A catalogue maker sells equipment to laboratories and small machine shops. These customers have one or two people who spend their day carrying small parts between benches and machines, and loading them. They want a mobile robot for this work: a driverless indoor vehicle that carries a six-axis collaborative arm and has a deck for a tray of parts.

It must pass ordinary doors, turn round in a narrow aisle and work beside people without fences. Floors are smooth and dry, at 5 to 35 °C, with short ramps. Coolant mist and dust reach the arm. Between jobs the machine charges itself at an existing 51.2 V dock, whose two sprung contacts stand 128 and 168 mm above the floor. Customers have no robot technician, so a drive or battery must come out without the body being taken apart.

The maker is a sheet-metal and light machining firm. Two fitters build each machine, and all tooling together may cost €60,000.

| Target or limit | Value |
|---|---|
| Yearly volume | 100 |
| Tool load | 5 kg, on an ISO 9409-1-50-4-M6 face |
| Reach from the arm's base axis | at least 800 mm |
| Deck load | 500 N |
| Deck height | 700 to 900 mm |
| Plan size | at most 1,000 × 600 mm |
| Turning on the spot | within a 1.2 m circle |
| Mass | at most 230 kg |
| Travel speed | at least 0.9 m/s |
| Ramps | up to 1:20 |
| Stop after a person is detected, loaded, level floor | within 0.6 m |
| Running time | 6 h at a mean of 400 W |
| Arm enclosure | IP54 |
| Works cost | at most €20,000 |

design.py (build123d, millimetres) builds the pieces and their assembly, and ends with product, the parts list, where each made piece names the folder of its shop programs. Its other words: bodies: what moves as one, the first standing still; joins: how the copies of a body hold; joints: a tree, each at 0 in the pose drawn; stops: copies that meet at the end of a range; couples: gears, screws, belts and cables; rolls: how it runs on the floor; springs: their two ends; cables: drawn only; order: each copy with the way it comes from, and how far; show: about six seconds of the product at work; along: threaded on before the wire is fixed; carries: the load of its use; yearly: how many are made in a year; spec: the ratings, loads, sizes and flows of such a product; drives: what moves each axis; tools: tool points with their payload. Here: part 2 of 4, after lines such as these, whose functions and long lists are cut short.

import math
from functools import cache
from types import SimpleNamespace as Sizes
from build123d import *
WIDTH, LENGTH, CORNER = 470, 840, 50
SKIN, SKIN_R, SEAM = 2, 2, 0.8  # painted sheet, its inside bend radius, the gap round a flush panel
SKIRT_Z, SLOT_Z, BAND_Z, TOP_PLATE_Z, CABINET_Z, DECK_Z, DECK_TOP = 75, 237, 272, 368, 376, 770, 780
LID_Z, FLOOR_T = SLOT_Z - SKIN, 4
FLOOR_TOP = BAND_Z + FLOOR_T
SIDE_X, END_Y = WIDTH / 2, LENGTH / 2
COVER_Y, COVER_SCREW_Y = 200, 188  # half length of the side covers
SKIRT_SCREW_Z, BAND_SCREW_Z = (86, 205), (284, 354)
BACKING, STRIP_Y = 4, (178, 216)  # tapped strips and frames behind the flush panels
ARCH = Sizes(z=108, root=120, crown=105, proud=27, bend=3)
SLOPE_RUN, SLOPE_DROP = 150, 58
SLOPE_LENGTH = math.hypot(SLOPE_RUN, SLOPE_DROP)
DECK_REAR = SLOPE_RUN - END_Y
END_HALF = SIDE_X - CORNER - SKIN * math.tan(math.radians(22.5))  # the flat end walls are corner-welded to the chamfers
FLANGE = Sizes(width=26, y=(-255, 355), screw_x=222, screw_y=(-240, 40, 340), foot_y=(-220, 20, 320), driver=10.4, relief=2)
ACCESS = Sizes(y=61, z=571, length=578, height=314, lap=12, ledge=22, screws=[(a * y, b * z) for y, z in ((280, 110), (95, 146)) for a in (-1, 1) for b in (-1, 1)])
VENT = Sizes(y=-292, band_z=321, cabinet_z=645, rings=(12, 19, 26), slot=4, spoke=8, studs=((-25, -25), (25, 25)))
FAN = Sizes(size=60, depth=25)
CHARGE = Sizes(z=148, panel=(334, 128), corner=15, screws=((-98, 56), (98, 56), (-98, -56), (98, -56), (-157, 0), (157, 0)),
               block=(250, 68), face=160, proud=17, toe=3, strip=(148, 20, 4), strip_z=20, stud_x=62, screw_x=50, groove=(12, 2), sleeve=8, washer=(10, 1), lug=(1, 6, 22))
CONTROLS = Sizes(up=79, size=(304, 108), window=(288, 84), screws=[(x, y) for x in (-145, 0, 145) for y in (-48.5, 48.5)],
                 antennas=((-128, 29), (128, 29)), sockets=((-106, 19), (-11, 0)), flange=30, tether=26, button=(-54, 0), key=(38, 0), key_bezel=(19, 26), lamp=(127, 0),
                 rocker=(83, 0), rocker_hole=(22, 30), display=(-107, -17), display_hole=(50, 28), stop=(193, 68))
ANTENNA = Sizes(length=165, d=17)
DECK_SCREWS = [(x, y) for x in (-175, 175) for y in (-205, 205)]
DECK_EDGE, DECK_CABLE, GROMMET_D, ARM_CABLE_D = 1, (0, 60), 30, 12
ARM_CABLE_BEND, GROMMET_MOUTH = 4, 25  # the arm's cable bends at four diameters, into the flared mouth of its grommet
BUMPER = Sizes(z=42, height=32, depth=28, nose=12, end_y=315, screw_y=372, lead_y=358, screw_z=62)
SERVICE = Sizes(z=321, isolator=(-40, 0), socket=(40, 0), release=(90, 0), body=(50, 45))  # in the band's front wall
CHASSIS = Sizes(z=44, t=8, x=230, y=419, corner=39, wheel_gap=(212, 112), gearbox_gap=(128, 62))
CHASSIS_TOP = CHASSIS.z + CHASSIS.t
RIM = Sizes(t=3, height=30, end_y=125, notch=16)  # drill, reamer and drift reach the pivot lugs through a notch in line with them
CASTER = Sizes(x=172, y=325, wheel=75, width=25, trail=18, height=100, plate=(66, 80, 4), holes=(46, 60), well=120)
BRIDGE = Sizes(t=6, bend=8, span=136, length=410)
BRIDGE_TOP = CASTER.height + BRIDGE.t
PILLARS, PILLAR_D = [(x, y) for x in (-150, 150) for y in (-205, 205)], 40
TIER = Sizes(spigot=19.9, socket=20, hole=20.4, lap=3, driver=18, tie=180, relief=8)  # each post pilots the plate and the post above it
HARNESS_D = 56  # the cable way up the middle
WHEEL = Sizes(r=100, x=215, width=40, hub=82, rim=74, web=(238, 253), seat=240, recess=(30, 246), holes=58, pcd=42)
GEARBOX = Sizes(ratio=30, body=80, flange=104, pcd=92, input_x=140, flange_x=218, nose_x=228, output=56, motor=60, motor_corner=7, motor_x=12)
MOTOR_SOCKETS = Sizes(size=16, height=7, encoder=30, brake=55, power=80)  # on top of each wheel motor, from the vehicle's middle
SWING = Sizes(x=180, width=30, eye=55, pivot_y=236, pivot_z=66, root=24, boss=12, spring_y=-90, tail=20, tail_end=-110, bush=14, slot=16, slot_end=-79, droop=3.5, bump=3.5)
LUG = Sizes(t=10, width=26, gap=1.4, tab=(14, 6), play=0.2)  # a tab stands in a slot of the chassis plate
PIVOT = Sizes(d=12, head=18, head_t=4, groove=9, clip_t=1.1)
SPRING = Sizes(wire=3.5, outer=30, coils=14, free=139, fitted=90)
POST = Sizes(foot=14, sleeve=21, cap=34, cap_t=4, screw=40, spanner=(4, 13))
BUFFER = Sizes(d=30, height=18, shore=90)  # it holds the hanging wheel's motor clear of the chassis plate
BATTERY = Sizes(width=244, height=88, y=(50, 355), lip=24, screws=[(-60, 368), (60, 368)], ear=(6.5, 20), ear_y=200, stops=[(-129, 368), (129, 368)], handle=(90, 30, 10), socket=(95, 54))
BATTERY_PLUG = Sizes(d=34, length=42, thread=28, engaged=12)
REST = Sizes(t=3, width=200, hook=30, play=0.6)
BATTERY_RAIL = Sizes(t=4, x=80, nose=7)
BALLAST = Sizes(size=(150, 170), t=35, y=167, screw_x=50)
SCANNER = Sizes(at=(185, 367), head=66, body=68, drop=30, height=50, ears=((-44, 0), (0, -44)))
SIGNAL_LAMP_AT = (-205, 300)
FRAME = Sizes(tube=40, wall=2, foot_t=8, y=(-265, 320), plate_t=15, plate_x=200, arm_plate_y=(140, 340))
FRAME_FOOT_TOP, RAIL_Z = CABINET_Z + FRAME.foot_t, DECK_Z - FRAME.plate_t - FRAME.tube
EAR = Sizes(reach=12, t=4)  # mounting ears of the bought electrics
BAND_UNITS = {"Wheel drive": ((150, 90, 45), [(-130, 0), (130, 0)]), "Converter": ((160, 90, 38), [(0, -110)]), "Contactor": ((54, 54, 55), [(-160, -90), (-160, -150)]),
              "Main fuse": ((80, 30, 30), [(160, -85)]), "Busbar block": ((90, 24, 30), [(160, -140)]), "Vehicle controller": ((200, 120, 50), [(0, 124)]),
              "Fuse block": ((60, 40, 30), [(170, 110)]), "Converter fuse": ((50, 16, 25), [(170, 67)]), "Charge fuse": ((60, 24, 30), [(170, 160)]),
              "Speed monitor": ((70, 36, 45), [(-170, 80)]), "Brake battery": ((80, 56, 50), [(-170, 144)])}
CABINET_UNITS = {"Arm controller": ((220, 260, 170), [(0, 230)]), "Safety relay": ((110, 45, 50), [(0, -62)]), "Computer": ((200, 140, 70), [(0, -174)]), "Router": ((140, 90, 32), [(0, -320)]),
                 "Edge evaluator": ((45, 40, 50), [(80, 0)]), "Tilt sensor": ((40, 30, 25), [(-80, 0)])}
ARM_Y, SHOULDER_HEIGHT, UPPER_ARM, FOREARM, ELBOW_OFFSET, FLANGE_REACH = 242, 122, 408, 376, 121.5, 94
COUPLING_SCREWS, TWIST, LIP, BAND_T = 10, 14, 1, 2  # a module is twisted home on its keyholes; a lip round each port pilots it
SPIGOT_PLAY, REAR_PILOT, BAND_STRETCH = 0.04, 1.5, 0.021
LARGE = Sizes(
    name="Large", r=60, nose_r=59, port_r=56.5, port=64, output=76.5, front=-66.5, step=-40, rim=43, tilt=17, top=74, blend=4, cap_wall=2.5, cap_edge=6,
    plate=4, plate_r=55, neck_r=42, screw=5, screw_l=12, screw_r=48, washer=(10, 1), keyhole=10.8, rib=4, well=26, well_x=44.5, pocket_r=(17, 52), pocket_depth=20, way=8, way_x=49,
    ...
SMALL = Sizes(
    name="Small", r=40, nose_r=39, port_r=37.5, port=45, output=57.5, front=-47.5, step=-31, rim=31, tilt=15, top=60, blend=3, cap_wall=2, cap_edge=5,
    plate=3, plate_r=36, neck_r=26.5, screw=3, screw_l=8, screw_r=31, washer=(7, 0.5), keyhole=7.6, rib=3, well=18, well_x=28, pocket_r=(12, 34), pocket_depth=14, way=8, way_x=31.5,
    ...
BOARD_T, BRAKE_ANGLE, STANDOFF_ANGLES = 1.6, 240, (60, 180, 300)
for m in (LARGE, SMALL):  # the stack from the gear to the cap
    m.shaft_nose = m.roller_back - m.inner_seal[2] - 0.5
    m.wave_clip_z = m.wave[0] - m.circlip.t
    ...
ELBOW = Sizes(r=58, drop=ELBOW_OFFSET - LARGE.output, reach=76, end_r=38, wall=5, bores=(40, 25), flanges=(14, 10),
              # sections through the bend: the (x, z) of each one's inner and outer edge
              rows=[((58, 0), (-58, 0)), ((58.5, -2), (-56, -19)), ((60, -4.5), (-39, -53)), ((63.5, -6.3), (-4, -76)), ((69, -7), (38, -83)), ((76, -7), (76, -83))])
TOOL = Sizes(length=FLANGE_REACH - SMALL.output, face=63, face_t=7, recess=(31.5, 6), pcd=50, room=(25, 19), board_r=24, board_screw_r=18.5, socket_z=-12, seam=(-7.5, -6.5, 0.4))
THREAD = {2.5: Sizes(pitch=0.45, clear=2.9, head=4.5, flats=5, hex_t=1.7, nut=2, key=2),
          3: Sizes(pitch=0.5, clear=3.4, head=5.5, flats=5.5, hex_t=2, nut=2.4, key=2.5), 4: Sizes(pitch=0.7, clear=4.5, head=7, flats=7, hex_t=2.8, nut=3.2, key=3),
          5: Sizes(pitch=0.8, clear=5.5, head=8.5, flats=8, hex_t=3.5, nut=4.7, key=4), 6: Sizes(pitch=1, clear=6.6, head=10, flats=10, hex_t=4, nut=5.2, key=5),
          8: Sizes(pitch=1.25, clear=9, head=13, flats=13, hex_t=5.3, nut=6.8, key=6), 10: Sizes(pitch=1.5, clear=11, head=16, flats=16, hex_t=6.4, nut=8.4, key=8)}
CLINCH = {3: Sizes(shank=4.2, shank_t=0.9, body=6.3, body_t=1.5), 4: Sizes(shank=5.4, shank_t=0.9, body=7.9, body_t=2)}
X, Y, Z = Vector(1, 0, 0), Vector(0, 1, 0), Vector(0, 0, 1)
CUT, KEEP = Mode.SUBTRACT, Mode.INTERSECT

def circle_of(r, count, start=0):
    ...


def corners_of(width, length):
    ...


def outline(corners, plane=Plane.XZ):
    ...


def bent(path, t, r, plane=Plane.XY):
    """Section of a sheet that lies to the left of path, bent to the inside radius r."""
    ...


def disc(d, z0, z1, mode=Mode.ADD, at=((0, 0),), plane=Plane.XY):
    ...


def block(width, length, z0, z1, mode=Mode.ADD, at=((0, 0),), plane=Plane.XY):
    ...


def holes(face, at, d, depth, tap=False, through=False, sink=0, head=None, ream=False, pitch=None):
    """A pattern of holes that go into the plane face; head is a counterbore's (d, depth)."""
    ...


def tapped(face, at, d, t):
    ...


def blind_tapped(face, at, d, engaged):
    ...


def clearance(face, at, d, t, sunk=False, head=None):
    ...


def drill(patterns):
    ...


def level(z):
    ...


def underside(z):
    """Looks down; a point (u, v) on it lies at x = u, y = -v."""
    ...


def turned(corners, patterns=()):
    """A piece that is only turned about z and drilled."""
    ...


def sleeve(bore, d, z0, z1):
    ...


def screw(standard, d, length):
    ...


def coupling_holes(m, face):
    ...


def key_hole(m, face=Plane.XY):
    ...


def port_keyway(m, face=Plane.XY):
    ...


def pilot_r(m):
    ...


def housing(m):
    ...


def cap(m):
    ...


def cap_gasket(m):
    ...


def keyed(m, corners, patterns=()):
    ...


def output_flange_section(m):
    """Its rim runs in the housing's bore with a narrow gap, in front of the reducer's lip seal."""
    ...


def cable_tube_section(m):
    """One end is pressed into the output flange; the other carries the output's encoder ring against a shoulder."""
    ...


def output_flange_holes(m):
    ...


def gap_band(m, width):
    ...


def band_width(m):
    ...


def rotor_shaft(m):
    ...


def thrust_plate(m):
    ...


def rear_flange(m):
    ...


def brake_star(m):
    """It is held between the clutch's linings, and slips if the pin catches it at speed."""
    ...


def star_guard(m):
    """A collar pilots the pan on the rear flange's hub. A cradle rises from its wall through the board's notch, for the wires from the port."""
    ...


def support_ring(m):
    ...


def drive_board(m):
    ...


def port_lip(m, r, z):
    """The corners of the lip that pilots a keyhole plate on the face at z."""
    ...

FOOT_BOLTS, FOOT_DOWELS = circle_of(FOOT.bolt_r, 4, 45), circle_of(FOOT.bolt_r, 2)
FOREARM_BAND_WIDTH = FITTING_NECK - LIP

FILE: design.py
def make_forearm_band():
    return gap_band(SMALL, FOREARM_BAND_WIDTH)


ELBOW_END = Plane((ELBOW.reach, 0, -ELBOW.drop), x_dir=-Z, z_dir=X)
ELBOW_PORTS = [(LARGE, Plane.XY, ELBOW.r), (SMALL, ELBOW_END, ELBOW.end_r)]


def elbow_body(wall=0):
    """A reducing bend, lofted through round sections from the elbow joint to the forearm."""
    with BuildPart() as part:
        for inner, outer in ELBOW.rows:
            a, b = Vector(inner[0], 0, inner[1]), Vector(outer[0], 0, outer[1])
            with BuildSketch(Plane((a + b) / 2, x_dir=a - b, z_dir=(a - b).cross(Y))):
                Circle((a - b).length / 2 - wall)
        loft()
    return part.part


def elbow_room(beyond=LIP):
    with BuildPart() as part:
        add(elbow_body(ELBOW.wall))
        for (m, face, r), depth in zip(ELBOW_PORTS, ELBOW.flanges):
            split(bisect_by=face.offset(-depth), keep=Keep.BOTTOM)
        for (m, face, r), bore, depth in zip(ELBOW_PORTS, ELBOW.bores, ELBOW.flanges):
            disc(2 * bore, -depth - 2, beyond, plane=face)
    return part.part


def make_elbow():
    with BuildPart() as part:
        add(elbow_body())
        for m, face, r in ELBOW_PORTS:
            disc(2 * r, 0, LIP, plane=face)
            disc(2 * pilot_r(m), 0, LIP, CUT, plane=face)
            add(port_keyway(m, face), mode=CUT)
        add(elbow_room(), mode=CUT)
        drill([pattern(m, face) for m, face, r in ELBOW_PORTS for pattern in (coupling_holes, key_hole)])
    return part.part


TOOL_FLOOR = -TOOL.room[1]
TOOL_SEAM = [(SMALL.port_r, TOOL.seam[0]), (SMALL.port_r - TOOL.seam[2], TOOL.seam[0]), (SMALL.port_r - TOOL.seam[2], TOOL.seam[1]), (SMALL.port_r, TOOL.seam[1])]
TOOL_SECTION = [(0, TOOL.recess[1] - TOOL.length), (TOOL.recess[0] / 2, TOOL.recess[1] - TOOL.length), (TOOL.recess[0] / 2, -TOOL.length, 0.5), (TOOL.face / 2, -TOOL.length, 0.5), (TOOL.face / 2, TOOL.face_t - TOOL.length),
                (SMALL.port_r, TOOL.face_t - TOOL.length, 3), *TOOL_SEAM, *port_lip(SMALL, SMALL.port_r, 0), (TOOL.room[0], 0, 0.5), (TOOL.room[0], TOOL_FLOOR), (0, TOOL_FLOOR)]
TOOL_BOARD_SCREWS, TOOL_SPACER = circle_of(TOOL.board_screw_r, 3, 60), 3
TOOL_SOCKET_FACE = Plane((SMALL.port_r - 1, 0, TOOL.socket_z), x_dir=Y, z_dir=X)
TOOL_HOLES = Sizes(coupling=coupling_holes(SMALL, Plane.XY), key=key_hole(SMALL), board=blind_tapped(level(TOOL_FLOOR), TOOL_BOARD_SCREWS, 3, 5.4),
                   tool=blind_tapped(underside(-TOOL.length), circle_of(TOOL.pcd / 2, 4, 45), 6, 8), dowel=holes(underside(-TOOL.length), [(TOOL.pcd / 2, 0)], 6, 7, ream=True),
                   socket=holes(TOOL_SOCKET_FACE, [(0, 0)], 8, SMALL.port_r - TOOL.room[0], tap=True, through=True, pitch=1))


def make_tool_flange():
    with BuildPart() as part:
        revolve(outline(TOOL_SECTION), Axis.Z)
        disc(12, 0, 2, CUT, plane=TOOL_SOCKET_FACE)
        add(port_keyway(SMALL), mode=CUT)
        drill(vars(TOOL_HOLES).values())
    return part.part


TOOL_SOCKETS = {"power": (-15, 8), "bus": (-17, -8), "tool": (15, 0)}
BUS_PLUG = Sizes(pitch=2, entry=2.5)  # JST PH; it passes the wire way of a port


def make_tool_board():
    with BuildPart() as part:
        disc(2 * TOOL.board_r, 0, BOARD_T)
        disc(3.3, 0, BOARD_T, CUT, TOOL_BOARD_SCREWS)
    return part.part


@cache
def make_tool_spacer():
    return sleeve(3.2, 6, 0, TOOL_SPACER)


def make_tool_socket():
    return turned([(0, -10), (4, -10), (4, 0), (5.5, 0), (5.5, 2.5), (4, 2.5), (4, 7), (2.8, 7), (2.8, 3), (0, 3)])


ARM_PLUG_LENGTH = 78


def make_arm_socket():
    return turned([(0, -20), (8, -20), (8, 0), (11.5, 0), (11.5, 4), (9, 4), (9, 16), (0, 16)])


def make_arm_plug():
    return turned([(9, 6), (12, 6), (12, 24, 1), (10, 24), (10, 40), (11.5, 40), (11.5, 56, 1), (9, 56), (7, ARM_PLUG_LENGTH), (0, ARM_PLUG_LENGTH), (0, 16), (9, 16)])


# ---------------------------------------------------------------- the made pieces of the two module sizes


def make_large_housing():
    return housing(LARGE)


def make_small_housing():
    return housing(SMALL)


def make_large_cap():
    return cap(LARGE)


def make_small_cap():
    return cap(SMALL)


def make_large_cap_gasket():
    return cap_gasket(LARGE)


def make_small_cap_gasket():
    return cap_gasket(SMALL)


def make_large_output_flange():
    return keyed(LARGE, output_flange_section(LARGE), output_flange_holes(LARGE))


def make_small_output_flange():
    return keyed(SMALL, output_flange_section(SMALL), output_flange_holes(SMALL))


def make_large_band():
    return gap_band(LARGE, band_width(LARGE))


def make_small_band():
    return gap_band(SMALL, band_width(SMALL))


def make_large_rotor_shaft():
    return rotor_shaft(LARGE)


def make_small_rotor_shaft():
    return rotor_shaft(SMALL)


def make_large_rear_flange():
    return rear_flange(LARGE)


def make_small_rear_flange():
    return rear_flange(SMALL)


def make_large_brake_star():
    return brake_star(LARGE)


def make_small_brake_star():
    return brake_star(SMALL)


def make_large_thrust_plate():
    return thrust_plate(LARGE)


def make_small_thrust_plate():
    return thrust_plate(SMALL)


def make_large_cable_tube():
    return turned(cable_tube_section(LARGE))


def make_small_cable_tube():
    return turned(cable_tube_section(SMALL))


def make_large_star_guard():
    return star_guard(LARGE)


def make_small_star_guard():
    return star_guard(SMALL)


def make_large_support_ring():
    return support_ring(LARGE)


def make_small_support_ring():
    return support_ring(SMALL)


def make_large_drive_board():
    return drive_board(LARGE)


def make_small_drive_board():
    return drive_board(SMALL)


# ---------------------------------------------------------------- chassis and wheel drives


def cut_out(sketch, t, cuts=(), drilled=()):
    """A flat piece: the laser cuts the outline and the holes (d, places); the patterns in drilled follow."""
    with BuildPart() as part:
        extrude(sketch, t)
        for d, at in cuts:
            disc(d, 0, t, CUT, at)
        drill(drilled)
    return part.part


def panel(width, length, r=0, at=((0, 0),), plane=Plane.XY):
    with BuildSketch(plane) as sketch:
        with Locations(*at):
            RectangleRounded(width, length, r) if r else Rectangle(width, length)
    return sketch.sketch


def both_ends(points):
    return [(s * x, s * y) for s in (1, -1) for x, y in points]


CASTERS = corners_of(2 * CASTER.x, 2 * CASTER.y)
BALLAST_SCREWS = corners_of(2 * BALLAST.screw_x, 2 * BALLAST.y)
SWING_MID = SWING.x + SWING.width / 2
SPRING_POSTS = [(s * SWING_MID, SWING.spring_y) for s in (1, -1)]
LUG_X = (SWING.x - LUG.gap - LUG.t, SWING.x + SWING.width + LUG.gap)


def make_chassis_plate():
    with BuildSketch() as sketch:
        RectangleRounded(2 * CHASSIS.x, 2 * CHASSIS.y, CHASSIS.corner)
        for x, y in (CHASSIS.wheel_gap, CHASSIS.gearbox_gap):
            with Locations(*both_ends([(x + 100, 0)])):
                RectangleRounded(200, 2 * y, 6, mode=CUT)
        with Locations(*CASTERS):
            Circle(CASTER.well / 2, mode=CUT)
        with Locations(*corners_of(2 * CHASSIS.x, 2 * CASTER.y)):  # the wells open toward the rim
            Rectangle(CASTER.well / 2, CASTER.well / 2, mode=CUT)
        with Locations(*[(s * (x + LUG.t / 2), SWING.pivot_y) for s in (1, -1) for x in LUG_X]):
            Rectangle(LUG.t + LUG.play, LUG.tab[0] + LUG.play, mode=CUT)
    return cut_out(sketch.sketch, CHASSIS.t, [(THREAD[10].clear, PILLARS + BALLAST_SCREWS), (THREAD[8].clear, SPRING_POSTS)])


RIM_X, RIM_Y = CHASSIS.x + RIM.t, CHASSIS.y + RIM.t


def make_chassis_rim():
    with BuildPart() as part:
        extrude(bent([(RIM_X, RIM.end_y), (RIM_X, RIM_Y), (-RIM_X, RIM_Y), (-RIM_X, RIM.end_y)], RIM.t, CHASSIS.corner), RIM.height)
        disc(THREAD[5].clear, -RIM_X, RIM_X, CUT, [(y, BUMPER.screw_z - CHASSIS.z) for y in (BUMPER.screw_y, BUMPER.lead_y)], Plane.YZ)
        with BuildSketch(Plane.YZ):
            with Locations((SWING.pivot_y, SWING.pivot_z - CHASSIS.z + RIM.height / 2)):
                SlotCenterToCenter(RIM.height, RIM.notch, rotation=90)
        extrude(amount=RIM_X, both=True, mode=CUT)
    return part.part


CASTER_SCREWS = corners_of(*CASTER.holes)
BRIDGE_HOLES = [tapped(level(BRIDGE_TOP), [(s * CASTER.x + x, y) for s in (-1, 1) for x, y in CASTER_SCREWS] + [(x, y - CASTER.y) for x, y in BATTERY.screws + BATTERY.stops], 6, BRIDGE.t)]


def make_caster_bridge():
    half = BRIDGE.span / 2
    with BuildPart() as part:
        extrude(bent([(half, CHASSIS_TOP), (half, BRIDGE_TOP), (-half, BRIDGE_TOP), (-half, CHASSIS_TOP)], BRIDGE.t, BRIDGE.bend, Plane.YZ), BRIDGE.length / 2, both=True)
        drill(BRIDGE_HOLES)
    return part.part


LUG_HOLES = [holes(level(LUG.t), [(0, 0)], PIVOT.d, LUG.t, through=True, ream=True)]


def make_pivot_lug():
    with BuildSketch() as sketch:
        Circle(LUG.width / 2)
        Rectangle(LUG.width, SWING.pivot_z - CHASSIS_TOP, align=(Align.CENTER, Align.MAX))
        with Locations((0, CHASSIS_TOP - SWING.pivot_z)):
            Rectangle(*LUG.tab, align=(Align.CENTER, Align.MAX))
    return cut_out(sketch.sketch, LUG.t, drilled=LUG_HOLES)


PIVOT_GRIP = LUG_X[1] + LUG.t - LUG_X[0] + 0.6
PIVOT_R = PIVOT.d / 2 - 0.02
PIVOT_SECTION = [(0, -PIVOT.head_t), (PIVOT.head / 2, -PIVOT.head_t, 0.5), (PIVOT.head / 2, 0), (PIVOT_R, 0), (PIVOT_R, PIVOT_GRIP), (PIVOT.groove / 2, PIVOT_GRIP), (PIVOT.groove / 2, PIVOT_GRIP + PIVOT.clip_t + 0.05),
                 (PIVOT_R, PIVOT_GRIP + PIVOT.clip_t + 0.05), (PIVOT_R, PIVOT_GRIP + 4, 0.8), (0, PIVOT_GRIP + 4)]


def make_pivot_pin():
    return turned(PIVOT_SECTION)


def make_pivot_bush():
    return turned([(PIVOT.d / 2 + 0.02, 1), (10, 1), (10, 0), (SWING.bush / 2 + 0.02, 0), (SWING.bush / 2 + 0.02, -11), (PIVOT.d / 2 + 0.02, -11)])


# A swing arm lies along x with the gearbox at its origin; z is its thickness. It is tapped from both faces, and serves either side.
GEARBOX_SCREWS = circle_of(GEARBOX.pcd / 2, 6, 30)
SWING_PIVOT = Vector(SWING.pivot_y, SWING.pivot_z - WHEEL.r)
SWING_HOLES = Sizes(left=blind_tapped(level(SWING.width), GEARBOX_SCREWS, 6, 12), right=blind_tapped(underside(0), GEARBOX_SCREWS, 6, 12),
                    pivot=holes(level(SWING.width), [SWING_PIVOT], SWING.bush, SWING.width, through=True, ream=True))
TAIL_FACE = Plane((SWING.spring_y, SWING.tail / 2, SWING.width / 2), x_dir=X, z_dir=Y)


def swing_outline():
    along = SWING_PIVOT.normalized()
    across = Z.cross(along)
    with BuildSketch() as sketch:
        Circle(SWING.eye)
        with BuildLine():  # the beam tapers from the eye to the pivot
            nose = ThreePointArc(*[SWING_PIVOT + way * SWING.boss for way in (-across, along, across)])
            Polyline(nose @ 1, across * SWING.root, across * -SWING.root, nose @ 0)
        make_face()
        Rectangle(-SWING.tail_end, SWING.tail, align=(Align.MAX, Align.CENTER))
        fillet([v for v in sketch.vertices() if abs(math.hypot(v.X, v.Y) - SWING.eye) < 0.01 and abs(v.Y) > 1], 12)
    return sketch.sketch


def tail_slot():
    """It is open at the end of the tail."""
    length = SWING.slot_end - SWING.tail_end + SWING.slot
    with BuildSketch(TAIL_FACE) as sketch:
        with Locations((SWING.slot_end - SWING.spring_y - length / 2, 0)):
            SlotOverall(length, SWING.slot)
    return sketch.sketch


def make_swing_arm():
    with BuildPart() as part:
        extrude(swing_outline(), SWING.width)
        disc(GEARBOX.body, 0, SWING.width, CUT)
        extrude(tail_slot(), -SWING.tail, mode=CUT)
        drill(vars(SWING_HOLES).values())
    return part.part


TAIL_TOP = WHEEL.r + SWING.tail / 2
TAIL_RISE = round((SWING.pivot_y - SWING.spring_y + POST.sleeve / 2) * math.sin(math.radians(SWING.bump)), 1)
POST_STOP, POST_SEAT = TAIL_TOP + TAIL_RISE, TAIL_TOP + SPRING.fitted
POST_TOP = POST_SEAT + POST.cap_t
POST_SECTION = [(0, CHASSIS_TOP), (POST.foot / 2, CHASSIS_TOP, 0.5), (POST.foot / 2, POST_STOP), (POST.sleeve / 2, POST_STOP), (POST.sleeve / 2, POST_SEAT), (POST.cap / 2, POST_SEAT),
                (POST.cap / 2, POST_TOP, 1), (0, POST_TOP)]
POST_HOLES = Sizes(screw=blind_tapped(underside(CHASSIS_TOP), [(0, 0)], 8, POST.screw - CHASSIS.t),
                   spanner=holes(level(POST_TOP), circle_of(POST.spanner[1], 2), POST.spanner[0], POST.cap_t, through=True))  # a pin spanner holds it against the screw


def make_spring_post():
    return turned(POST_SECTION, vars(POST_HOLES).values())


def make_suspension_spring():
    return sleeve(SPRING.outer - 2 * SPRING.wire, SPRING.outer, 0, SPRING.fitted)


def make_rubber_stop():
    return sleeve(POST.foot + 0.2, BUFFER.d, CHASSIS_TOP, CHASSIS_TOP + BUFFER.height)


# Wheel, gearbox and motor lie along z, which is the distance from the vehicle's middle.
WHEEL_OUT = WHEEL.x + WHEEL.width
HUB_SECTION = [(10, WHEEL.seat), ((GEARBOX.output + SPIGOT_PLAY) / 2, WHEEL.seat), ((GEARBOX.output + SPIGOT_PLAY) / 2, WHEEL.web[0], 0.5), (WHEEL.rim, WHEEL.web[0], 3), (WHEEL.rim, WHEEL.x, 0.5), (WHEEL.hub, WHEEL.x),
               (WHEEL.hub, WHEEL_OUT), (WHEEL.rim + 2, WHEEL_OUT), (WHEEL.rim, WHEEL.web[1]), (WHEEL.recess[0], WHEEL.web[1], 0.5), WHEEL.recess, (10, WHEEL.recess[1])]
WHEEL_SCREWS = circle_of(WHEEL.pcd / 2, 6)
HUB_HOLES = [clearance(level(WHEEL.recess[1]), WHEEL_SCREWS, 6, WHEEL.recess[1] - WHEEL.seat), holes(level(WHEEL.web[1]), circle_of(WHEEL.holes, 10), 8, WHEEL.web[1] - WHEEL.web[0], through=True)]


def make_wheel_hub():
    return turned(HUB_SECTION, HUB_HOLES)


def make_wheel_tread():
    with BuildPart() as part:
        disc(2 * WHEEL.r, WHEEL.x, WHEEL_OUT)
        fillet(part.edges().filter_by(GeomType.CIRCLE), 5)
        disc(2 * WHEEL.hub, WHEEL.x, WHEEL_OUT, CUT)
    return part.part


MOTOR_SCREWS = corners_of(49.5, 49.5)  # 60 mm servo flange: 70 bolt circle, 50 pilot, 14 shaft


def make_gearbox_case():
    r, seat = GEARBOX.body / 2 - 0.02, SWING.x + SWING.width
    return turned([(25, GEARBOX.input_x), (r, GEARBOX.input_x, 1), (r, seat), (GEARBOX.flange / 2, seat), (GEARBOX.flange / 2, GEARBOX.flange_x), (r, GEARBOX.flange_x), (r, GEARBOX.nose_x, 1),
                   (GEARBOX.output / 2 + 0.05, GEARBOX.nose_x), (GEARBOX.output / 2 + 0.05, 206), (32.05, 206), (32.05, 174), (13.05, 174), (13.05, GEARBOX.input_x + 5.95), (10, GEARBOX.input_x + 5.95), (10, GEARBOX.input_x + 4), (25, GEARBOX.input_x + 4)],
                  [clearance(level(GEARBOX.flange_x), GEARBOX_SCREWS, 6, GEARBOX.flange_x - seat), holes(underside(GEARBOX.input_x), MOTOR_SCREWS, 5, 12)])


def make_gearbox_carrier():
    return turned([(0, 195), (9, 195), (9, 174.05), (32, 174.05), (32, 205.95), (GEARBOX.output / 2, 205.95), (GEARBOX.output / 2, WHEEL.seat, 0.5), (0, WHEEL.seat)], [holes(level(WHEEL.seat), WHEEL_SCREWS, 6, 13)])


def make_gearbox_sun():
    with BuildPart() as part:
        revolve(outline([(7.01, GEARBOX.input_x + 6, 0.5), (13, GEARBOX.input_x + 6), (13, 174), (8.5, 174), (8.5, 194), (0, 194), (0, 171), (7.01, 171)]), Axis.Z)
        block(5, 5.02, GEARBOX.input_x, 171, CUT, [(6.8, 0)])  # DIN 6885 keyway
    return part.part


def make_wheel_motor():
    with BuildPart() as part:
        extrude(panel(GEARBOX.motor, GEARBOX.motor, GEARBOX.motor_corner, plane=level(GEARBOX.input_x)), -8)
        with BuildSketch(level(GEARBOX.input_x - 8)) as sketch:
            Rectangle(GEARBOX.motor, GEARBOX.motor)
            chamfer(sketch.vertices(), 18)
        extrude(amount=GEARBOX.motor_x + 8 - GEARBOX.input_x)
        disc(49.98, GEARBOX.input_x, GEARBOX.input_x + 3)
        for z in (MOTOR_SOCKETS.encoder, MOTOR_SOCKETS.brake, MOTOR_SOCKETS.power):
            block(MOTOR_SOCKETS.size, MOTOR_SOCKETS.height, z - MOTOR_SOCKETS.size / 2, z + MOTOR_SOCKETS.size / 2, at=[(0, (GEARBOX.motor + MOTOR_SOCKETS.height) / 2)])
        disc(14.1, 60, GEARBOX.input_x + 3, CUT)
        disc(32, 70, 125, CUT)
        disc(THREAD[5].clear, GEARBOX.input_x - 8, GEARBOX.input_x, CUT, MOTOR_SCREWS)
    return part.part


def make_wheel_motor_rotor():
    with BuildPart() as part:
        revolve(outline([(0, 60.5), (7, 60.5), (7, 70.05), (15.5, 70.05), (15.5, 124.95), (7, 124.95), (7, 170, 0.5), (0, 170)]), Axis.Z)
        block(5, 5, 148, 168, at=[(6.5, 0)])  # DIN 6885 key
    return part.part


SWIVEL_Z = CASTER.height - CASTER.plate[2] - 10


def make_caster_plate():
    with BuildPart() as part:
        extrude(panel(*CASTER.plate[:2], 6, plane=level(CASTER.height)), -CASTER.plate[2])
        disc(24, SWIVEL_Z - 2, CASTER.height)
        disc(32, SWIVEL_Z - 4, SWIVEL_Z - 2)
        disc(THREAD[6].clear, 0, CASTER.height, CUT, CASTER_SCREWS)
    return part.part


def make_caster_fork():
    axle, cheek = (-CASTER.trail, CASTER.wheel / 2), CASTER.width / 2 + 0.5
    with BuildPart() as part:
        extrude(outline([(-24, SWIVEL_Z - 1), (axle[0] - 11, axle[1] - 10, 4), (axle[0] + 11, axle[1] - 10, 4), (24, SWIVEL_Z - 1)], Plane.YZ), cheek + 3, both=True)
        block(2 * cheek, 100, 0, SWIVEL_Z - 6, CUT)
        disc(58, SWIVEL_Z - 1.95, SWIVEL_Z + 3)
        disc(48, SWIVEL_Z + 3, CASTER.height - CASTER.plate[2] - 0.05)
        disc(24.1, 0, CASTER.height, CUT)
        disc(33, SWIVEL_Z - 8, SWIVEL_Z - 1.95, CUT)
        disc(12, -cheek - 4, cheek + 4, at=[axle], plane=Plane.YZ)
    return part.part


def make_caster_wheel():
    r, half = CASTER.wheel / 2, CASTER.width / 2
    return turned([(6.03, -half - 0.4), (11, -half - 0.4), (14, -half + 3), (r - 10, -half + 3), (r - 9, -half), (r, -half, 2), (r, half, 2), (r - 9, half), (r - 10, half - 3), (14, half - 3), (11, half + 0.4), (6.03, half + 0.4)])


def make_bumper_edge():
    """A pressure-sensitive rubber safety edge, laid round the chassis rim."""
    x, y = RIM_X + BUMPER.depth, RIM_Y + BUMPER.depth
    with BuildPart() as part:
        extrude(panel(2 * x, 2 * y, CHASSIS.corner + RIM.t + BUMPER.depth, plane=level(BUMPER.z)), BUMPER.height)
        fillet(part.edges().filter_by(Axis.Z, reverse=True), BUMPER.nose)
        extrude(panel(2 * RIM_X, 2 * RIM_Y, CHASSIS.corner + RIM.t), 2 * SKIRT_Z, mode=CUT)
        split(bisect_by=Plane((0, BUMPER.end_y, 0), z_dir=Y))
        disc(5, -RIM_X - 10, RIM_X + 10, CUT, [(BUMPER.screw_y, BUMPER.screw_z)], Plane.YZ)
    return part.part


BATTERY_TOP = BRIDGE_TOP + BATTERY.height
BATTERY_SOCKET_FACE = Plane((BATTERY.socket[0], BATTERY.y[1], BRIDGE_TOP + BATTERY.socket[1]), x_dir=-X, z_dir=Y)


def make_battery():
    (inner, outer), (span, reach, bar), middle = BATTERY.y, BATTERY.handle, BRIDGE_TOP + BATTERY.height / 2
    with BuildPart() as part:
        extrude(panel(outer - inner, BATTERY.height, 5, [((inner + outer) / 2, middle)], Plane.YZ), BATTERY.width / 2, both=True)
        block(BATTERY.width - 80, BATTERY.lip + 10, BRIDGE_TOP, BRIDGE_TOP + EAR.t, at=[(0, outer + BATTERY.lip / 2 - 5)])
        block(BATTERY.width + 2 * BATTERY.ear[0], BATTERY.ear[1], BRIDGE_TOP, BRIDGE_TOP + EAR.t, at=[(0, BATTERY.ear_y)])
        grip = [(span / 2 + 6, outer), (span / 2 + 6, outer + reach), (-span / 2 - 6, outer + reach), (-span / 2 - 6, outer)]
        extrude(bent(grip, 6, 4, level(middle)), bar / 2, both=True)
        disc(BATTERY_PLUG.thread, 0, BATTERY_PLUG.engaged + 2, plane=BATTERY_SOCKET_FACE)
        disc(THREAD[6].clear, BRIDGE_TOP, BRIDGE_TOP + EAR.t, CUT, BATTERY.screws)
    return part.part


def make_battery_plug():
    p = BATTERY_PLUG
    r, nut_end = p.d / 2, p.engaged + 8
    return turned([(p.thread / 2, 2), (r + 1.5, 2, 0.5), (r + 1.5, nut_end, 1), (r, nut_end), (r, p.length, 3), (0, p.length), (0, p.engaged + 2), (p.thread / 2, p.engaged + 2)])


REST_BACK = BATTERY.y[0] - REST.play


def make_battery_rest():
    top = BATTERY_TOP + REST.play
    with BuildPart() as part:
        extrude(bent([(REST_BACK, CHASSIS_TOP), (REST_BACK, top), (REST_BACK + REST.hook, top)], REST.t, REST.t, Plane.YZ), REST.width / 2, both=True)
    return part.part


def make_battery_rail():
    """It runs level from the rest to the bridge; its nose follows the bridge's bend. x is the vehicle's y, and y its z."""
    end = CASTER.y - BRIDGE.span / 2 + BATTERY_RAIL.nose
    with BuildSketch() as sketch:
        with Locations((REST_BACK, CHASSIS_TOP)):
            Rectangle(end - REST_BACK, BRIDGE_TOP - CHASSIS_TOP, align=Align.MIN)
        with Locations((CASTER.y, 0)):
            RectangleRounded(BRIDGE.span, 2 * BRIDGE_TOP, BRIDGE.bend + BRIDGE.t, mode=CUT)
    return cut_out(sketch.sketch, BATTERY_RAIL.t)


BALLAST_HOLES = [blind_tapped(underside(0), both_ends([(BALLAST.screw_x, 0)]), 10, 22)]


def make_ballast_plate():
    return cut_out(panel(*BALLAST.size), BALLAST.t, drilled=BALLAST_HOLES)


def post_section(length, spigot, tied=True):
    """A post with a spigot above; one that the tie screw passes has a socket below."""
    r, bore, top, socket = PILLAR_D / 2, THREAD[10].clear / 2 * tied, length + spigot, TIER.lap + 0.5
    foot = [(bore, socket), (TIER.socket / 2, socket), (TIER.socket / 2, 0, 0.5)] if tied else [(0, 0)]
    return [*foot, (r, 0, 0.5), (r, length, 0.5), (TIER.spigot / 2, length), (TIER.spigot / 2, top, 1), (bore, top)]


PILLAR_LENGTH, PILLAR_SPIGOT = LID_Z - CHASSIS_TOP, SKIN + TIER.lap
PILLAR_SECTION = post_section(PILLAR_LENGTH, PILLAR_SPIGOT, tied=False)
PILLAR_HOLES = [blind_tapped(underside(0), [(0, 0)], 10, 22), blind_tapped(level(PILLAR_LENGTH + PILLAR_SPIGOT), [(0, 0)], 10, TIER.tie - (FRAME_FOOT_TOP - LID_Z - PILLAR_SPIGOT))]
PILLAR_HOLES[1].head = (THREAD[10].clear, TIER.relief)  # room for the tie screw's plain shank
SLOT_POST_SECTION, BAND_POST_SECTION = post_section(BAND_Z - SLOT_Z, FLOOR_T + TIER.lap), post_section(TOP_PLATE_Z - FLOOR_TOP, 2 * TIER.lap)


def make_pillar():
    return turned(PILLAR_SECTION, PILLAR_HOLES)


def make_slot_post():
    return turned(SLOT_POST_SECTION)


def make_band_post():
    return turned(BAND_POST_SECTION)


# ---------------------------------------------------------------- skirt, band and cabinet


def plan():
    with BuildSketch() as sketch:
        Rectangle(WIDTH, LENGTH)
        chamfer(sketch.vertices(), CORNER)
        fillet(sketch.vertices(), SKIN + SKIN_R)
    return sketch.sketch

def side_face(side, x=SIDE_X):
    """The outside of a long side; (u, v) on it is (side * y, z)."""
    return Plane((side * x, 0, 0), x_dir=side * Y, z_dir=side * X)


REAR_FACE = Plane((0, -END_Y, CHARGE.z), x_dir=X, z_dir=-Y)
SERVICE_FACE = Plane((0, END_Y, SERVICE.z), x_dir=-X, z_dir=Y)


def end_wall(end, z0, z1):
    path = [(SIDE_X, COVER_Y + SEAM / 2), (SIDE_X, END_Y - CORNER), (SIDE_X - CORNER, END_Y), (CORNER - SIDE_X, END_Y), (-SIDE_X, END_Y - CORNER), (-SIDE_X, COVER_Y + SEAM / 2)]
    with BuildPart() as part:
        extrude(bent([(end * x, end * y) for x, y in path], SKIN, SKIN_R, level(z0)), z1 - z0)
    return part.part


def vent(z):
    """Three rings of curved slots, and the holes for the fan's clinch studs."""
    with BuildSketch(side_face(1)) as sketch:
        for r in VENT.rings:
            spoke = math.degrees(VENT.spoke / 2 / r)
            for a in range(45, 360, 90):
                SlotArc(Pos(VENT.y, z) * Edge.make_circle(r, start_angle=a + spoke, end_angle=a + 90 - spoke), VENT.slot)
        with Locations(*[(VENT.y + u, z + v) for u, v in VENT.studs]):
            Circle(2)
    return sketch.sketch


def make_skirt_end():
    # The front has the same opening as the rear, closed by a blank hatch
    with BuildPart() as part:
        add(end_wall(-1, SKIRT_Z, LID_Z))
        extrude(panel(*(v + 2 * SEAM for v in CHARGE.panel), CHARGE.corner + SEAM, plane=REAR_FACE), -SKIN, mode=CUT)
    return part.part


def make_skirt_lid():
    return cut_out(plan(), SKIN, [(TIER.hole, PILLARS), (HARNESS_D, [(0, 0)])])


def make_cable_post():
    return sleeve(HARNESS_D, HARNESS_D + 2 * SKIN, SLOT_Z, BAND_Z - 1)


def strip_holes(heights):
    return [tapped(level(BACKING), [(COVER_SCREW_Y, z - sum(heights) / 2) for z in heights], 4, BACKING)]


def cover_strip(heights):
    return cut_out(panel(STRIP_Y[1] - STRIP_Y[0], heights[1] - heights[0] + 16, 2, [(sum(STRIP_Y) / 2, 0)]), BACKING, drilled=strip_holes(heights))


def make_skirt_strip():
    return cover_strip(SKIRT_SCREW_Z)


def make_band_strip():
    return cover_strip(BAND_SCREW_Z)


def cover_screws(heights):
    return [(s * COVER_SCREW_Y, z) for s in (-1, 1) for z in heights]


def arch_section(plane, reach):
    return bent([(reach, 0), (ARCH.root, 0), (ARCH.crown, ARCH.proud), (0, ARCH.proud)], SKIN, ARCH.bend, plane)


def drawn_arch():
    """The sheet of a wheel cover as it leaves the press, before it is trimmed; y is the height above the floor."""
    across, reach = Plane((0, ARCH.z, 0), x_dir=X, z_dir=-Y), 1.5 * COVER_Y
    with BuildPart() as part:
        revolve(arch_section(across, reach), Axis((0, ARCH.z, 0), Z), 180)
        extrude(arch_section(across, reach), ARCH.z)
        extrude(mirror(arch_section(across, reach), Plane.YZ, mode=Mode.PRIVATE), ARCH.z, dir=-Y)
    return part.part


def make_wheel_cover():
    with BuildPart() as part:
        add(drawn_arch())
        block(2 * COVER_Y - SEAM, LID_Z - SEAM / 2 - SKIRT_Z, -SKIN, ARCH.proud + 1, KEEP, [(0, (SKIRT_Z + LID_Z - SEAM / 2) / 2)])
        disc(THREAD[4].clear, -SKIN, 0, CUT, cover_screws(SKIRT_SCREW_Z))
    return part.part


CHARGE_STUDS = corners_of(2 * CHARGE.stud_x, 2 * CHARGE.strip_z)
CHARGE_BLOCK_SCREWS = both_ends([(CHARGE.screw_x, 0)])
LIVE_STUDS, LUG_SEAT = both_ends([(CHARGE.stud_x, CHARGE.strip_z)]), CHARGE.washer[1] + THREAD[5].nut  # a lug lies between two nuts, clear of the panel
HATCH_FRAME_HOLES = [tapped(level(BACKING), CHARGE.screws, 4, BACKING)]
CHARGE_BLOCK_HOLES = [holes(level(CHARGE.proud), CHARGE_STUDS, CHARGE.sleeve + 0.2, CHARGE.proud, through=True), clearance(level(CHARGE.proud - CHARGE.groove[1]), CHARGE_BLOCK_SCREWS, 5, CHARGE.proud - CHARGE.groove[1])]
CHARGE_STRIP_HOLES = [clearance(level(CHARGE.strip[2]), both_ends([(CHARGE.stud_x, 0)]), 5, CHARGE.strip[2], sunk=True)]
CHARGE_BLOCK_PROFILE = [(s * x, z) for s, order in ((1, 1), (-1, -1)) for x, z in [(CHARGE.block[0] / 2, 0), (CHARGE.block[0] / 2, CHARGE.toe), (CHARGE.face / 2, CHARGE.proud)][::order]]


def make_hatch_frame():
    with BuildSketch() as sketch:
        RectangleRounded(CHARGE.panel[0] + 20, CHARGE.panel[1] + 16, 6)
        RectangleRounded(CHARGE.panel[0] - 40, CHARGE.panel[1] - 32, 6, mode=CUT)
    return cut_out(sketch.sketch, BACKING, drilled=HATCH_FRAME_HOLES)


def make_battery_hatch():
    return cut_out(panel(*CHARGE.panel, CHARGE.corner), SKIN, [(THREAD[4].clear, CHARGE.screws)])


def make_charging_panel():
    return cut_out(panel(*CHARGE.panel, CHARGE.corner), SKIN, [(THREAD[4].clear, CHARGE.screws), (18, CHARGE_STUDS), (THREAD[5].clear, CHARGE_BLOCK_SCREWS)])


def charge_groove():
    """It runs between the strips, and the heads of the block's screws lie in its ends."""
    with BuildSketch(level(CHARGE.proud)) as sketch:
        SlotCenterToCenter(2 * CHARGE.screw_x, CHARGE.groove[0])
    return sketch.sketch


def make_charging_block():
    with BuildPart() as part:
        extrude(outline(CHARGE_BLOCK_PROFILE), CHARGE.block[1] / 2, both=True)
        extrude(charge_groove(), -CHARGE.groove[1], mode=CUT)
        drill(CHARGE_BLOCK_HOLES)
    return part.part


def make_charging_strip():
    return cut_out(panel(*CHARGE.strip[:2], 3), CHARGE.strip[2], drilled=CHARGE_STRIP_HOLES)


def make_ring_lug():
    (t, barrel, reach), d = CHARGE.lug, CHARGE.washer[0]
    with BuildPart() as part:
        disc(d, 0, t)
        block(reach / 2, barrel - 1, 0, t, at=[(reach / 4, 0)])
        disc(barrel, reach / 2 - 1, reach, at=[(0, barrel / 2 + 0.2)], plane=Plane.YZ)
        disc(5.3, 0, t, CUT)
    return part.part


def make_band_front():
    with BuildPart() as part:
        add(end_wall(1, FLOOR_TOP, TOP_PLATE_Z - 0.5))
        disc(22.3, -SKIN, 0, CUT, [SERVICE.isolator, SERVICE.socket], SERVICE_FACE)
        disc(16.3, -SKIN, 0, CUT, [SERVICE.release], SERVICE_FACE)
    return part.part


def make_band_rear():
    with BuildPart() as part:
        add(end_wall(-1, FLOOR_TOP, TOP_PLATE_Z - 0.5))
        extrude(vent(VENT.band_z), -SKIN, mode=CUT)
    return part.part


def make_band_cover():
    return cut_out(panel(2 * COVER_Y - SEAM, TOP_PLATE_Z - FLOOR_TOP - SEAM, at=[(0, (TOP_PLATE_Z + FLOOR_TOP) / 2)]), SKIN, [(THREAD[4].clear, cover_screws(BAND_SCREW_Z))])


def ear_holes(size):
    width, length, height = size
    return corners_of(width + EAR.reach, length - 40) if height > 100 else both_ends([((width + EAR.reach) / 2, 0)])


def unit_screws(units):
    return [(x + u, y + v) for size, at in units.values() for x, y in at for u, v in ear_holes(size)]


SCANNER_SCREWS = both_ends([(SCANNER.at[0] + x, SCANNER.at[1] + y) for x, y in SCANNER.ears])
FLOOR_HOLES = [tapped(level(FLOOR_T), unit_screws(BAND_UNITS) + SCANNER_SCREWS, 4, FLOOR_T)]


def make_band_floor():
    return cut_out(plan(), FLOOR_T, [(TIER.hole, PILLARS), (HARNESS_D, [(0, 0)]), (SCANNER.head + 0.6, both_ends([SCANNER.at])), (22.3, [SIGNAL_LAMP_AT])], FLOOR_HOLES)


DECK_EDGE_SCREWS, FLANGE_SCREWS = ([(s * FLANGE.screw_x, y) for s in (1, -1) for y in row] for row in (FLANGE.screw_y, FLANGE.foot_y))
TOP_PLATE_T, DECK_T = CABINET_Z - TOP_PLATE_Z, DECK_TOP - DECK_Z
TOP_PLATE_HOLES = [tapped(level(TOP_PLATE_T), unit_screws(CABINET_UNITS), 4, TOP_PLATE_T), tapped(level(TOP_PLATE_T), FLANGE_SCREWS, 5, TOP_PLATE_T)]


def make_top_plate():
    return cut_out(plan(), TOP_PLATE_T, [(TIER.hole, PILLARS), (HARNESS_D, [(0, 0)])], TOP_PLATE_HOLES)


SLOPE = Plane((0, -END_Y, DECK_Z - SLOPE_DROP), x_dir=X, z_dir=(0, -SLOPE_DROP, SLOPE_RUN))  # its top face; v runs up the slope


def under_slope(y):
    return DECK_Z - SLOPE_DROP + (y + END_Y) * SLOPE_DROP / SLOPE_RUN - SKIN * SLOPE_LENGTH / SLOPE_RUN


def cabinet_side():
    """The +x side: a wall with its two chamfers, a flange above and below, and the access opening."""
    x, y = END_HALF + SKIN / math.sqrt(2), END_Y - SKIN + SKIN / math.sqrt(2)
    path = [(x, -y), (SIDE_X, CORNER - END_Y), (SIDE_X, END_Y - CORNER), (x, y)]
    (y0, y1), inner, bend, crest = FLANGE.y, SIDE_X - FLANGE.width, SKIN + SKIN_R, DECK_REAR + 1
    with BuildPart() as part:
        extrude(bent(path, SKIN, SKIN_R, level(CABINET_Z)), DECK_Z - CABINET_Z)
        for (xa, ya), (xb, yb) in zip(path, [path[1], (SIDE_X, crest)]):  # each face is cut square to itself under the slope
            along = Vector(xb - xa, yb - ya)
            face, start = Plane((xa, ya, 0), x_dir=along, z_dir=along.cross(Z)), -1.5
            rise = (under_slope(yb) - under_slope(ya)) / along.length
            extrude(outline([(start, under_slope(ya) + start * rise), (along.length, under_slope(yb)), (along.length, DECK_Z + 1), (start, DECK_Z + 1)], face), 2 * SKIN, both=True, mode=CUT)
        for z, way in ((CABINET_Z, 1), (DECK_Z, -1)):
            extrude(panel(y1 - y0 + 2 * FLANGE.relief, 2 * (bend + 1.5), at=[((y0 + y1) / 2, z)], plane=side_face(1)), -SKIN, mode=CUT)
            extrude(bent([(inner, z), (SIDE_X, z), (SIDE_X, z + way * 3 * bend)][::way], SKIN, SKIN_R, Plane.XZ.offset(-y1)), y1 - y0)
        extrude(panel(ACCESS.length + 2 * SEAM, ACCESS.height + 2 * SEAM, 3, [(ACCESS.y, ACCESS.z)], side_face(1)), -SKIN, mode=CUT)
        disc(THREAD[5].clear, CABINET_Z, CABINET_Z + SKIN, CUT, FLANGE_SCREWS[:3])
        disc(FLANGE.driver, DECK_Z - SKIN, DECK_Z, CUT, FLANGE_SCREWS[:3])  # screw and driver pass the top flange
        disc(CLINCH[4].shank, DECK_Z - SKIN, DECK_Z, CUT, DECK_EDGE_SCREWS[:3])
    return part.part


def make_cabinet_right_side():
    with BuildPart() as part:
        add(cabinet_side())
        extrude(vent(VENT.cabinet_z), -SKIN, mode=CUT)
    return part.part


def make_cabinet_left_side():
    with BuildPart() as part:
        add(mirror(cabinet_side(), Plane.YZ, mode=Mode.PRIVATE))
    return part.part


def cabinet_end(top):
    return cut_out(panel(2 * END_HALF, top - CABINET_Z, at=[(0, (top + CABINET_Z) / 2)]), SKIN)


def make_cabinet_front():
    return cabinet_end(DECK_Z)


def make_cabinet_rear():
    return cabinet_end(SLOPE.from_local_coords((0, 0, -SKIN)).Z)


def on_controls(points):
    return [(x, CONTROLS.up + y) for x, y in points]


def make_slope():
    up = CORNER * SLOPE_LENGTH / SLOPE_RUN
    with BuildSketch() as sketch:
        Polygon((CORNER - SIDE_X, 0), (SIDE_X - CORNER, 0), (SIDE_X, up), (SIDE_X, SLOPE_LENGTH), (-SIDE_X, SLOPE_LENGTH), (-SIDE_X, up), align=None)
        fillet(sketch.vertices().sort_by(Axis.Y)[:4], SKIN + SKIN_R)
        with Locations((0, CONTROLS.up)):
            RectangleRounded(*CONTROLS.window, 4, mode=CUT)
    return cut_out(sketch.sketch, SKIN, [(22.3, [CONTROLS.stop]), (CLINCH[3].shank, on_controls(CONTROLS.screws))])


def make_control_plate():
    with BuildSketch() as sketch:
        RectangleRounded(*CONTROLS.size, 4)
        for at, size in ((CONTROLS.rocker, CONTROLS.rocker_hole), (CONTROLS.display, CONTROLS.display_hole)):
            with Locations(at):
                Rectangle(*size, mode=CUT)
    return cut_out(sketch.sketch, SKIN, [(THREAD[3].clear, CONTROLS.screws), (6.5, CONTROLS.antennas), (22.3, [*CONTROLS.sockets, CONTROLS.lamp]), (16.3, [CONTROLS.button, CONTROLS.key])])


ACCESS_FRAME_HOLES = [tapped(level(BACKING), ACCESS.screws, 4, BACKING)]


def make_access_frame():
    with BuildSketch() as sketch:
        RectangleRounded(ACCESS.length + 2 * ACCESS.lap, ACCESS.height + 2 * ACCESS.lap, 4)
        RectangleRounded(ACCESS.length - 2 * ACCESS.ledge, ACCESS.height - 2 * ACCESS.ledge, 10, mode=CUT)
    return cut_out(sketch.sketch, BACKING, drilled=ACCESS_FRAME_HOLES)


def make_access_panel():
    return cut_out(panel(ACCESS.length, ACCESS.height, 2.5), SKIN, [(THREAD[4].clear, ACCESS.screws)])


# ---------------------------------------------------------------- frame and deck

FRAME_X, FRAME_LENGTH = PILLARS[-1][0], FRAME.y[1] - FRAME.y[0]
FRAME_POST_Y = (FRAME.y[0] + FRAME.tube / 2 + 6, FRAME.y[1] - FRAME.tube / 2 - 6)
FRAME_POST_LENGTH = RAIL_Z - FRAME_FOOT_TOP


def around_arm(points):
    return [(x, ARM_Y + y) for x, y in points]


ARM_PLATE_HOLES = [tapped(level(FRAME.plate_t), around_arm(FOOT_BOLTS), 8, FRAME.plate_t), tapped(level(FRAME.plate_t), DECK_SCREWS[1::2], 6, FRAME.plate_t)]
DECK_BAR_HOLES = [tapped(level(FRAME.plate_t), DECK_SCREWS[::2], 6, FRAME.plate_t)]
DECK_HOLES = [clearance(level(DECK_T), DECK_SCREWS, 6, DECK_T, sunk=True), clearance(level(DECK_T), DECK_EDGE_SCREWS, 4, DECK_T, sunk=True), clearance(level(DECK_T), around_arm(FOOT_BOLTS), 8, DECK_T),
              holes(level(DECK_T), around_arm(FOOT_DOWELS), 5.98, DECK_T, through=True, ream=True)]


def square_tube(length):
    with BuildPart() as part:
        extrude(panel(FRAME.tube, FRAME.tube, 2 * FRAME.wall), length)
        extrude(panel(FRAME.tube - 2 * FRAME.wall, FRAME.tube - 2 * FRAME.wall, FRAME.wall), length, mode=CUT)
    return part.part


def make_frame_post():
    return square_tube(FRAME_POST_LENGTH)


# The tie screws and their driver pass the rails, the arm plate and the deck bar.
RAIL_HOLES = [holes(Plane((0, FRAME.tube / 2, y - FRAME.y[0]), z_dir=Y), [(0, 0)], TIER.driver, FRAME.tube, through=True) for x, y in PILLARS[:2]]


def make_frame_rail():
    with BuildPart() as part:
        add(square_tube(FRAME_LENGTH))
        drill(RAIL_HOLES)
    return part.part


def make_frame_foot():
    return cut_out(panel(FRAME.tube + 12, FRAME_LENGTH, 3, [(0, sum(FRAME.y) / 2)]), FRAME.foot_t, [(THREAD[10].clear, [(0, y) for x, y in PILLARS[:2]]), (10, [(0, y) for y in FRAME_POST_Y])])


def make_arm_plate():
    return cut_out(panel(2 * FRAME.plate_x, FRAME.arm_plate_y[1] - FRAME.arm_plate_y[0], 8, [(0, sum(FRAME.arm_plate_y) / 2)]), FRAME.plate_t, [(TIER.driver, PILLARS[1::2])], ARM_PLATE_HOLES)


def make_deck_bar():
    return cut_out(panel(2 * FRAME.plate_x, FRAME.tube, 8, [(0, DECK_SCREWS[0][1])]), FRAME.plate_t, [(TIER.driver, PILLARS[::2])], DECK_BAR_HOLES)


def deck_blank():
    with BuildSketch() as sketch:
        Polygon((-SIDE_X, DECK_REAR), (SIDE_X, DECK_REAR), (SIDE_X, END_Y - CORNER), (SIDE_X - CORNER, END_Y), (CORNER - SIDE_X, END_Y), (-SIDE_X, END_Y - CORNER), align=None)
        fillet(sketch.vertices(), SKIN + SKIN_R)
    return cut_out(sketch.sketch, DECK_T, [(GROMMET_D, [DECK_CABLE])], DECK_HOLES)


def make_deck():
    with BuildPart() as part:
        add(deck_blank())
        chamfer(part.faces().sort_by(Axis.Z)[-1].outer_wire().edges(), DECK_EDGE)
    return part.part


# ---------------------------------------------------------------- bought electrics and controls


def grommet(hole, bore, grip, mouth=None):
    r = hole / 2
    return turned([(bore / 2, -1.5), (r + 1, -1.5, 0.8), (r + 1, 0), (r, 0), (r, grip), (r + 3, grip), (r + 3, grip + 1.5, 1), ((mouth or bore) / 2, grip + 1.5)])


def make_grommet():
    return grommet(GROMMET_D, ARM_CABLE_D, DECK_T, GROMMET_MOUTH)


def make_harness_sleeve():
    return grommet(HARNESS_D, HARNESS_D - 5, FLOOR_TOP - LID_Z)


def make_harness_grommet():
    return grommet(HARNESS_D, HARNESS_D - 5, TOP_PLATE_T)


def electric_unit(size, ribs=0, round_case=False):
    """A case on two mounting ears, with a terminal strip along each end and cooling ribs on top."""
    width, length, height = size
    with BuildPart() as part:
        block(width + 2 * EAR.reach, min(length, max(length - 20, 16)), 0, EAR.t)
        if round_case:
            disc(width, 0, height - 10)
            disc(12, 0, height, at=both_ends([(14, 0)]))
        else:
            extrude(panel(width, length, 3), height)
            block(width - 16, length + 12, EAR.t + 6, EAR.t + 20)
        if ribs:
            block(width / ribs / 2, length + 1, height - 8, height, CUT, [((k + 0.5) * width / ribs - width / 2, 0) for k in range(ribs)])
        disc(THREAD[4].clear, 0, EAR.t, CUT, ear_holes(size))
    return part.part


def make_scanner():
    with BuildPart() as part:
        revolve(outline([(0, -FLOOR_T - SCANNER.drop), (SCANNER.head / 2 - 3, -FLOOR_T - SCANNER.drop, 2), (SCANNER.head / 2, -FLOOR_T), (SCANNER.head / 2, 0), (SCANNER.body / 2, 0), (SCANNER.body / 2, SCANNER.height, 3), (0, SCANNER.height)]), Axis.Z)
        block(24, 16, 0, EAR.t, at=[(SCANNER.ears[0][0] + 4, 0)])
        block(16, 24, 0, EAR.t, at=[(0, SCANNER.ears[1][1] + 4)])
        disc(THREAD[4].clear, 0, EAR.t, CUT, SCANNER.ears)
    return part.part


def make_fan():
    with BuildPart() as part:
        extrude(panel(FAN.size, FAN.size, 4), FAN.depth)
        disc(FAN.size - 3, 0, FAN.depth, CUT)
        disc(26, 2, FAN.depth)
        with Locations((0, 0, FAN.depth - 1)):
            with PolarLocations(FAN.size / 3 + 1, 4, 45):
                Box(FAN.size / 3, 3, 2)
        with Locations((0, 0, FAN.depth / 2)):
            with PolarLocations(19, 7):
                Box(16, 18, 1.2, rotation=(55, 0, 0))
        disc(4.3, 0, FAN.depth, CUT, corners_of(50, 50))
    return part.part


def panel_device(d, behind, head):
    """A round control whose threaded barrel goes through the panel; head is its outline above the panel."""
    return turned([(0, -behind), (d / 2 - 1, -behind), (d / 2 - 1, -12), (d / 2, -12), (d / 2, 0), *head])


def make_stop_button():
    return panel_device(22, 45, [(15, 0), (15, 10, 1), (10, 10), (10, 15), (20, 17), (20, 27, 3), (12, 29), (0, 29.5)])


def make_lamp():
    return panel_device(22, 30, [(14, 0), (14, 4, 1), (11, 4), (10, 9, 2), (0, 10)])


def make_signal_lamp():
    return panel_device(22, 30, [(15, 0), (15, 26, 4), (0, 26)])


def capped_socket():
    return panel_device(22, 28, [(15, 0), (15, 4), (13, 4), (13, 9), (14.5, 9), (14.5, 22, 2), (5, 22), (5, 25), (0, 25)])


def make_data_socket():
    """Its cap hangs on a looped strap."""
    with BuildPart() as part:
        add(capped_socket())
        extrude(bent([(0, 23), (CONTROLS.tether, 23), (CONTROLS.tether, 3.5), (14, 3.5)], 1.5, 6, Plane.YZ), 2.5, both=True)
    return part.part


def make_network_socket():
    with BuildPart() as part:
        add(capped_socket())
        extrude(panel(CONTROLS.flange, CONTROLS.flange, 3), 4)
        disc(4, 4, 5.5, at=corners_of(CONTROLS.flange - 6, CONTROLS.flange - 6))  # the screw heads in its flange
    return part.part


def make_start_button():
    return panel_device(16, 28, [(9.5, 0), (9.5, 2, 1), (6.5, 2), (6.5, 1), (6, 1), (6, 3, 0.5), (0, 3)])


def make_key_switch():
    with BuildPart() as part:
        add(panel_device(16, 32, [(0, 0)]))
        extrude(panel(*CONTROLS.key_bezel, 4), 3)
        extrude(panel(*(v - 3 for v in CONTROLS.key_bezel), 2.5, plane=level(3)), -1, mode=CUT)
        disc(14, 0, 5)
        block(2, 9, 1, 5, CUT)
    return part.part


def make_charge_socket():
    return panel_device(22, 35, [(15, 0), (15, 4), (13, 4), (13, 14, 2), (0, 14)])


def make_isolator():
    """Its neck goes through the wall from behind; the key comes out when it is off."""
    d, depth = SERVICE.body
    with BuildPart() as part:
        disc(d, -SKIN - depth, -SKIN)
        disc(22, -SKIN, 9)
        extrude(panel(20, 5, 2, plane=level(9)), 16)
    return part.part


def make_antenna():
    r = ANTENNA.d / 2
    return turned([(0, -11), (3, -11), (3, 0), (5, 0), (5, 12), (r - 1.5, 12), (r - 1.5, 36), (r, 46), (r - 0.5, ANTENNA.length, 2.5), (0, ANTENNA.length)])


def snap_in(hole, behind, proud):
    """A rectangular control with a bezel, and a sprung barb on each side that catches behind the panel."""
    width, length = hole
    with BuildPart() as part:
        extrude(panel(width + 5, length + 5, 2), proud)
        block(width - 0.3, length - 0.3, -behind, 0)
        extrude(outline([(s * x, z) for s, order in ((1, 1), (-1, -1)) for x, z in [(width / 2 + 0.4, -SKIN - 0.05), (width / 2 - 0.15, -SKIN - 5)][::order]]), 4, both=True)
        block(1.2, length, -behind + 3, -0.2, CUT, both_ends([(width / 2 - 1.6, 0)]))
    return part.part


def make_rocker_switch():
    half = CONTROLS.rocker_hole[1] / 2 - 2
    with BuildPart() as part:
        add(snap_in(CONTROLS.rocker_hole, 22, 2))
        extrude(outline([(-half, 2), (half, 2), (half, 8), (0, 4)], Plane.YZ), CONTROLS.rocker_hole[0] / 2 - 2, both=True)
    return part.part


def make_battery_display():
    with BuildPart() as part:
        add(snap_in(CONTROLS.display_hole, 20, 3))
        block(CONTROLS.display_hole[0] - 10, CONTROLS.display_hole[1] - 8, 2.5, 3, CUT)
    return part.part


# ---------------------------------------------------------------- the list of pieces

pieces, shapes, places = {}, {}, {}
bodies, joins, joints, stops, couples, springs, drives, order = {"vehicle": []}, [], [], [], [], [], [], []
BODY_ORANGE, ARM_ORANGE, BLACK, ANODISED = "#d4641e paint", "#ee8a2c paint", "#1e1e1e paint", "#18181a anodised"
STEEL, SHEET, ALUMINIUM = "mild steel S235", "steel DC01", "aluminium 6061-T6"


def made(material, finish, *names):
    for name in names:
        pieces[name] = {"folder": name.lower().replace(" ", "_"), "material": material, "finish": finish}


def bought(name, sold_as, finish, grams=None, material="steel", threads=(), shape=None):
    pieces[name] = {"bought": sold_as, "finish": finish, **({"material": material, "grams": grams} if grams else {}), **({"threads": list(threads)} if threads else {})}
    if shape:
        shapes[name] = shape
    return name


def thread(male, d, start, end, pitch=None):
    return {"male": male, "d": d, "pitch": pitch or THREAD[d].pitch, "from": list(start), "to": list(end)}


def tapped_in(points, d, z0, z1):
    return [thread(False, d, (x, y, z0), (x, y, z1)) for x, y in points]


def fastener(name, standard, d, length, finish="blackened steel"):
    return bought(name, f"{standard} M{d}x{length}", finish, shape=lambda: screw(standard, d, length))


def both_sizes(*names):
    return [f"{m.name} {name}" for name in names for m in (LARGE, SMALL)]


made(STEEL, BLACK, "Chassis plate", "Chassis rim", "Caster bridge", "Battery rest", "Battery rail", "Ballast plate", "Pivot lug", "Frame foot", "Frame post", "Frame rail", "Arm plate", "Deck bar")
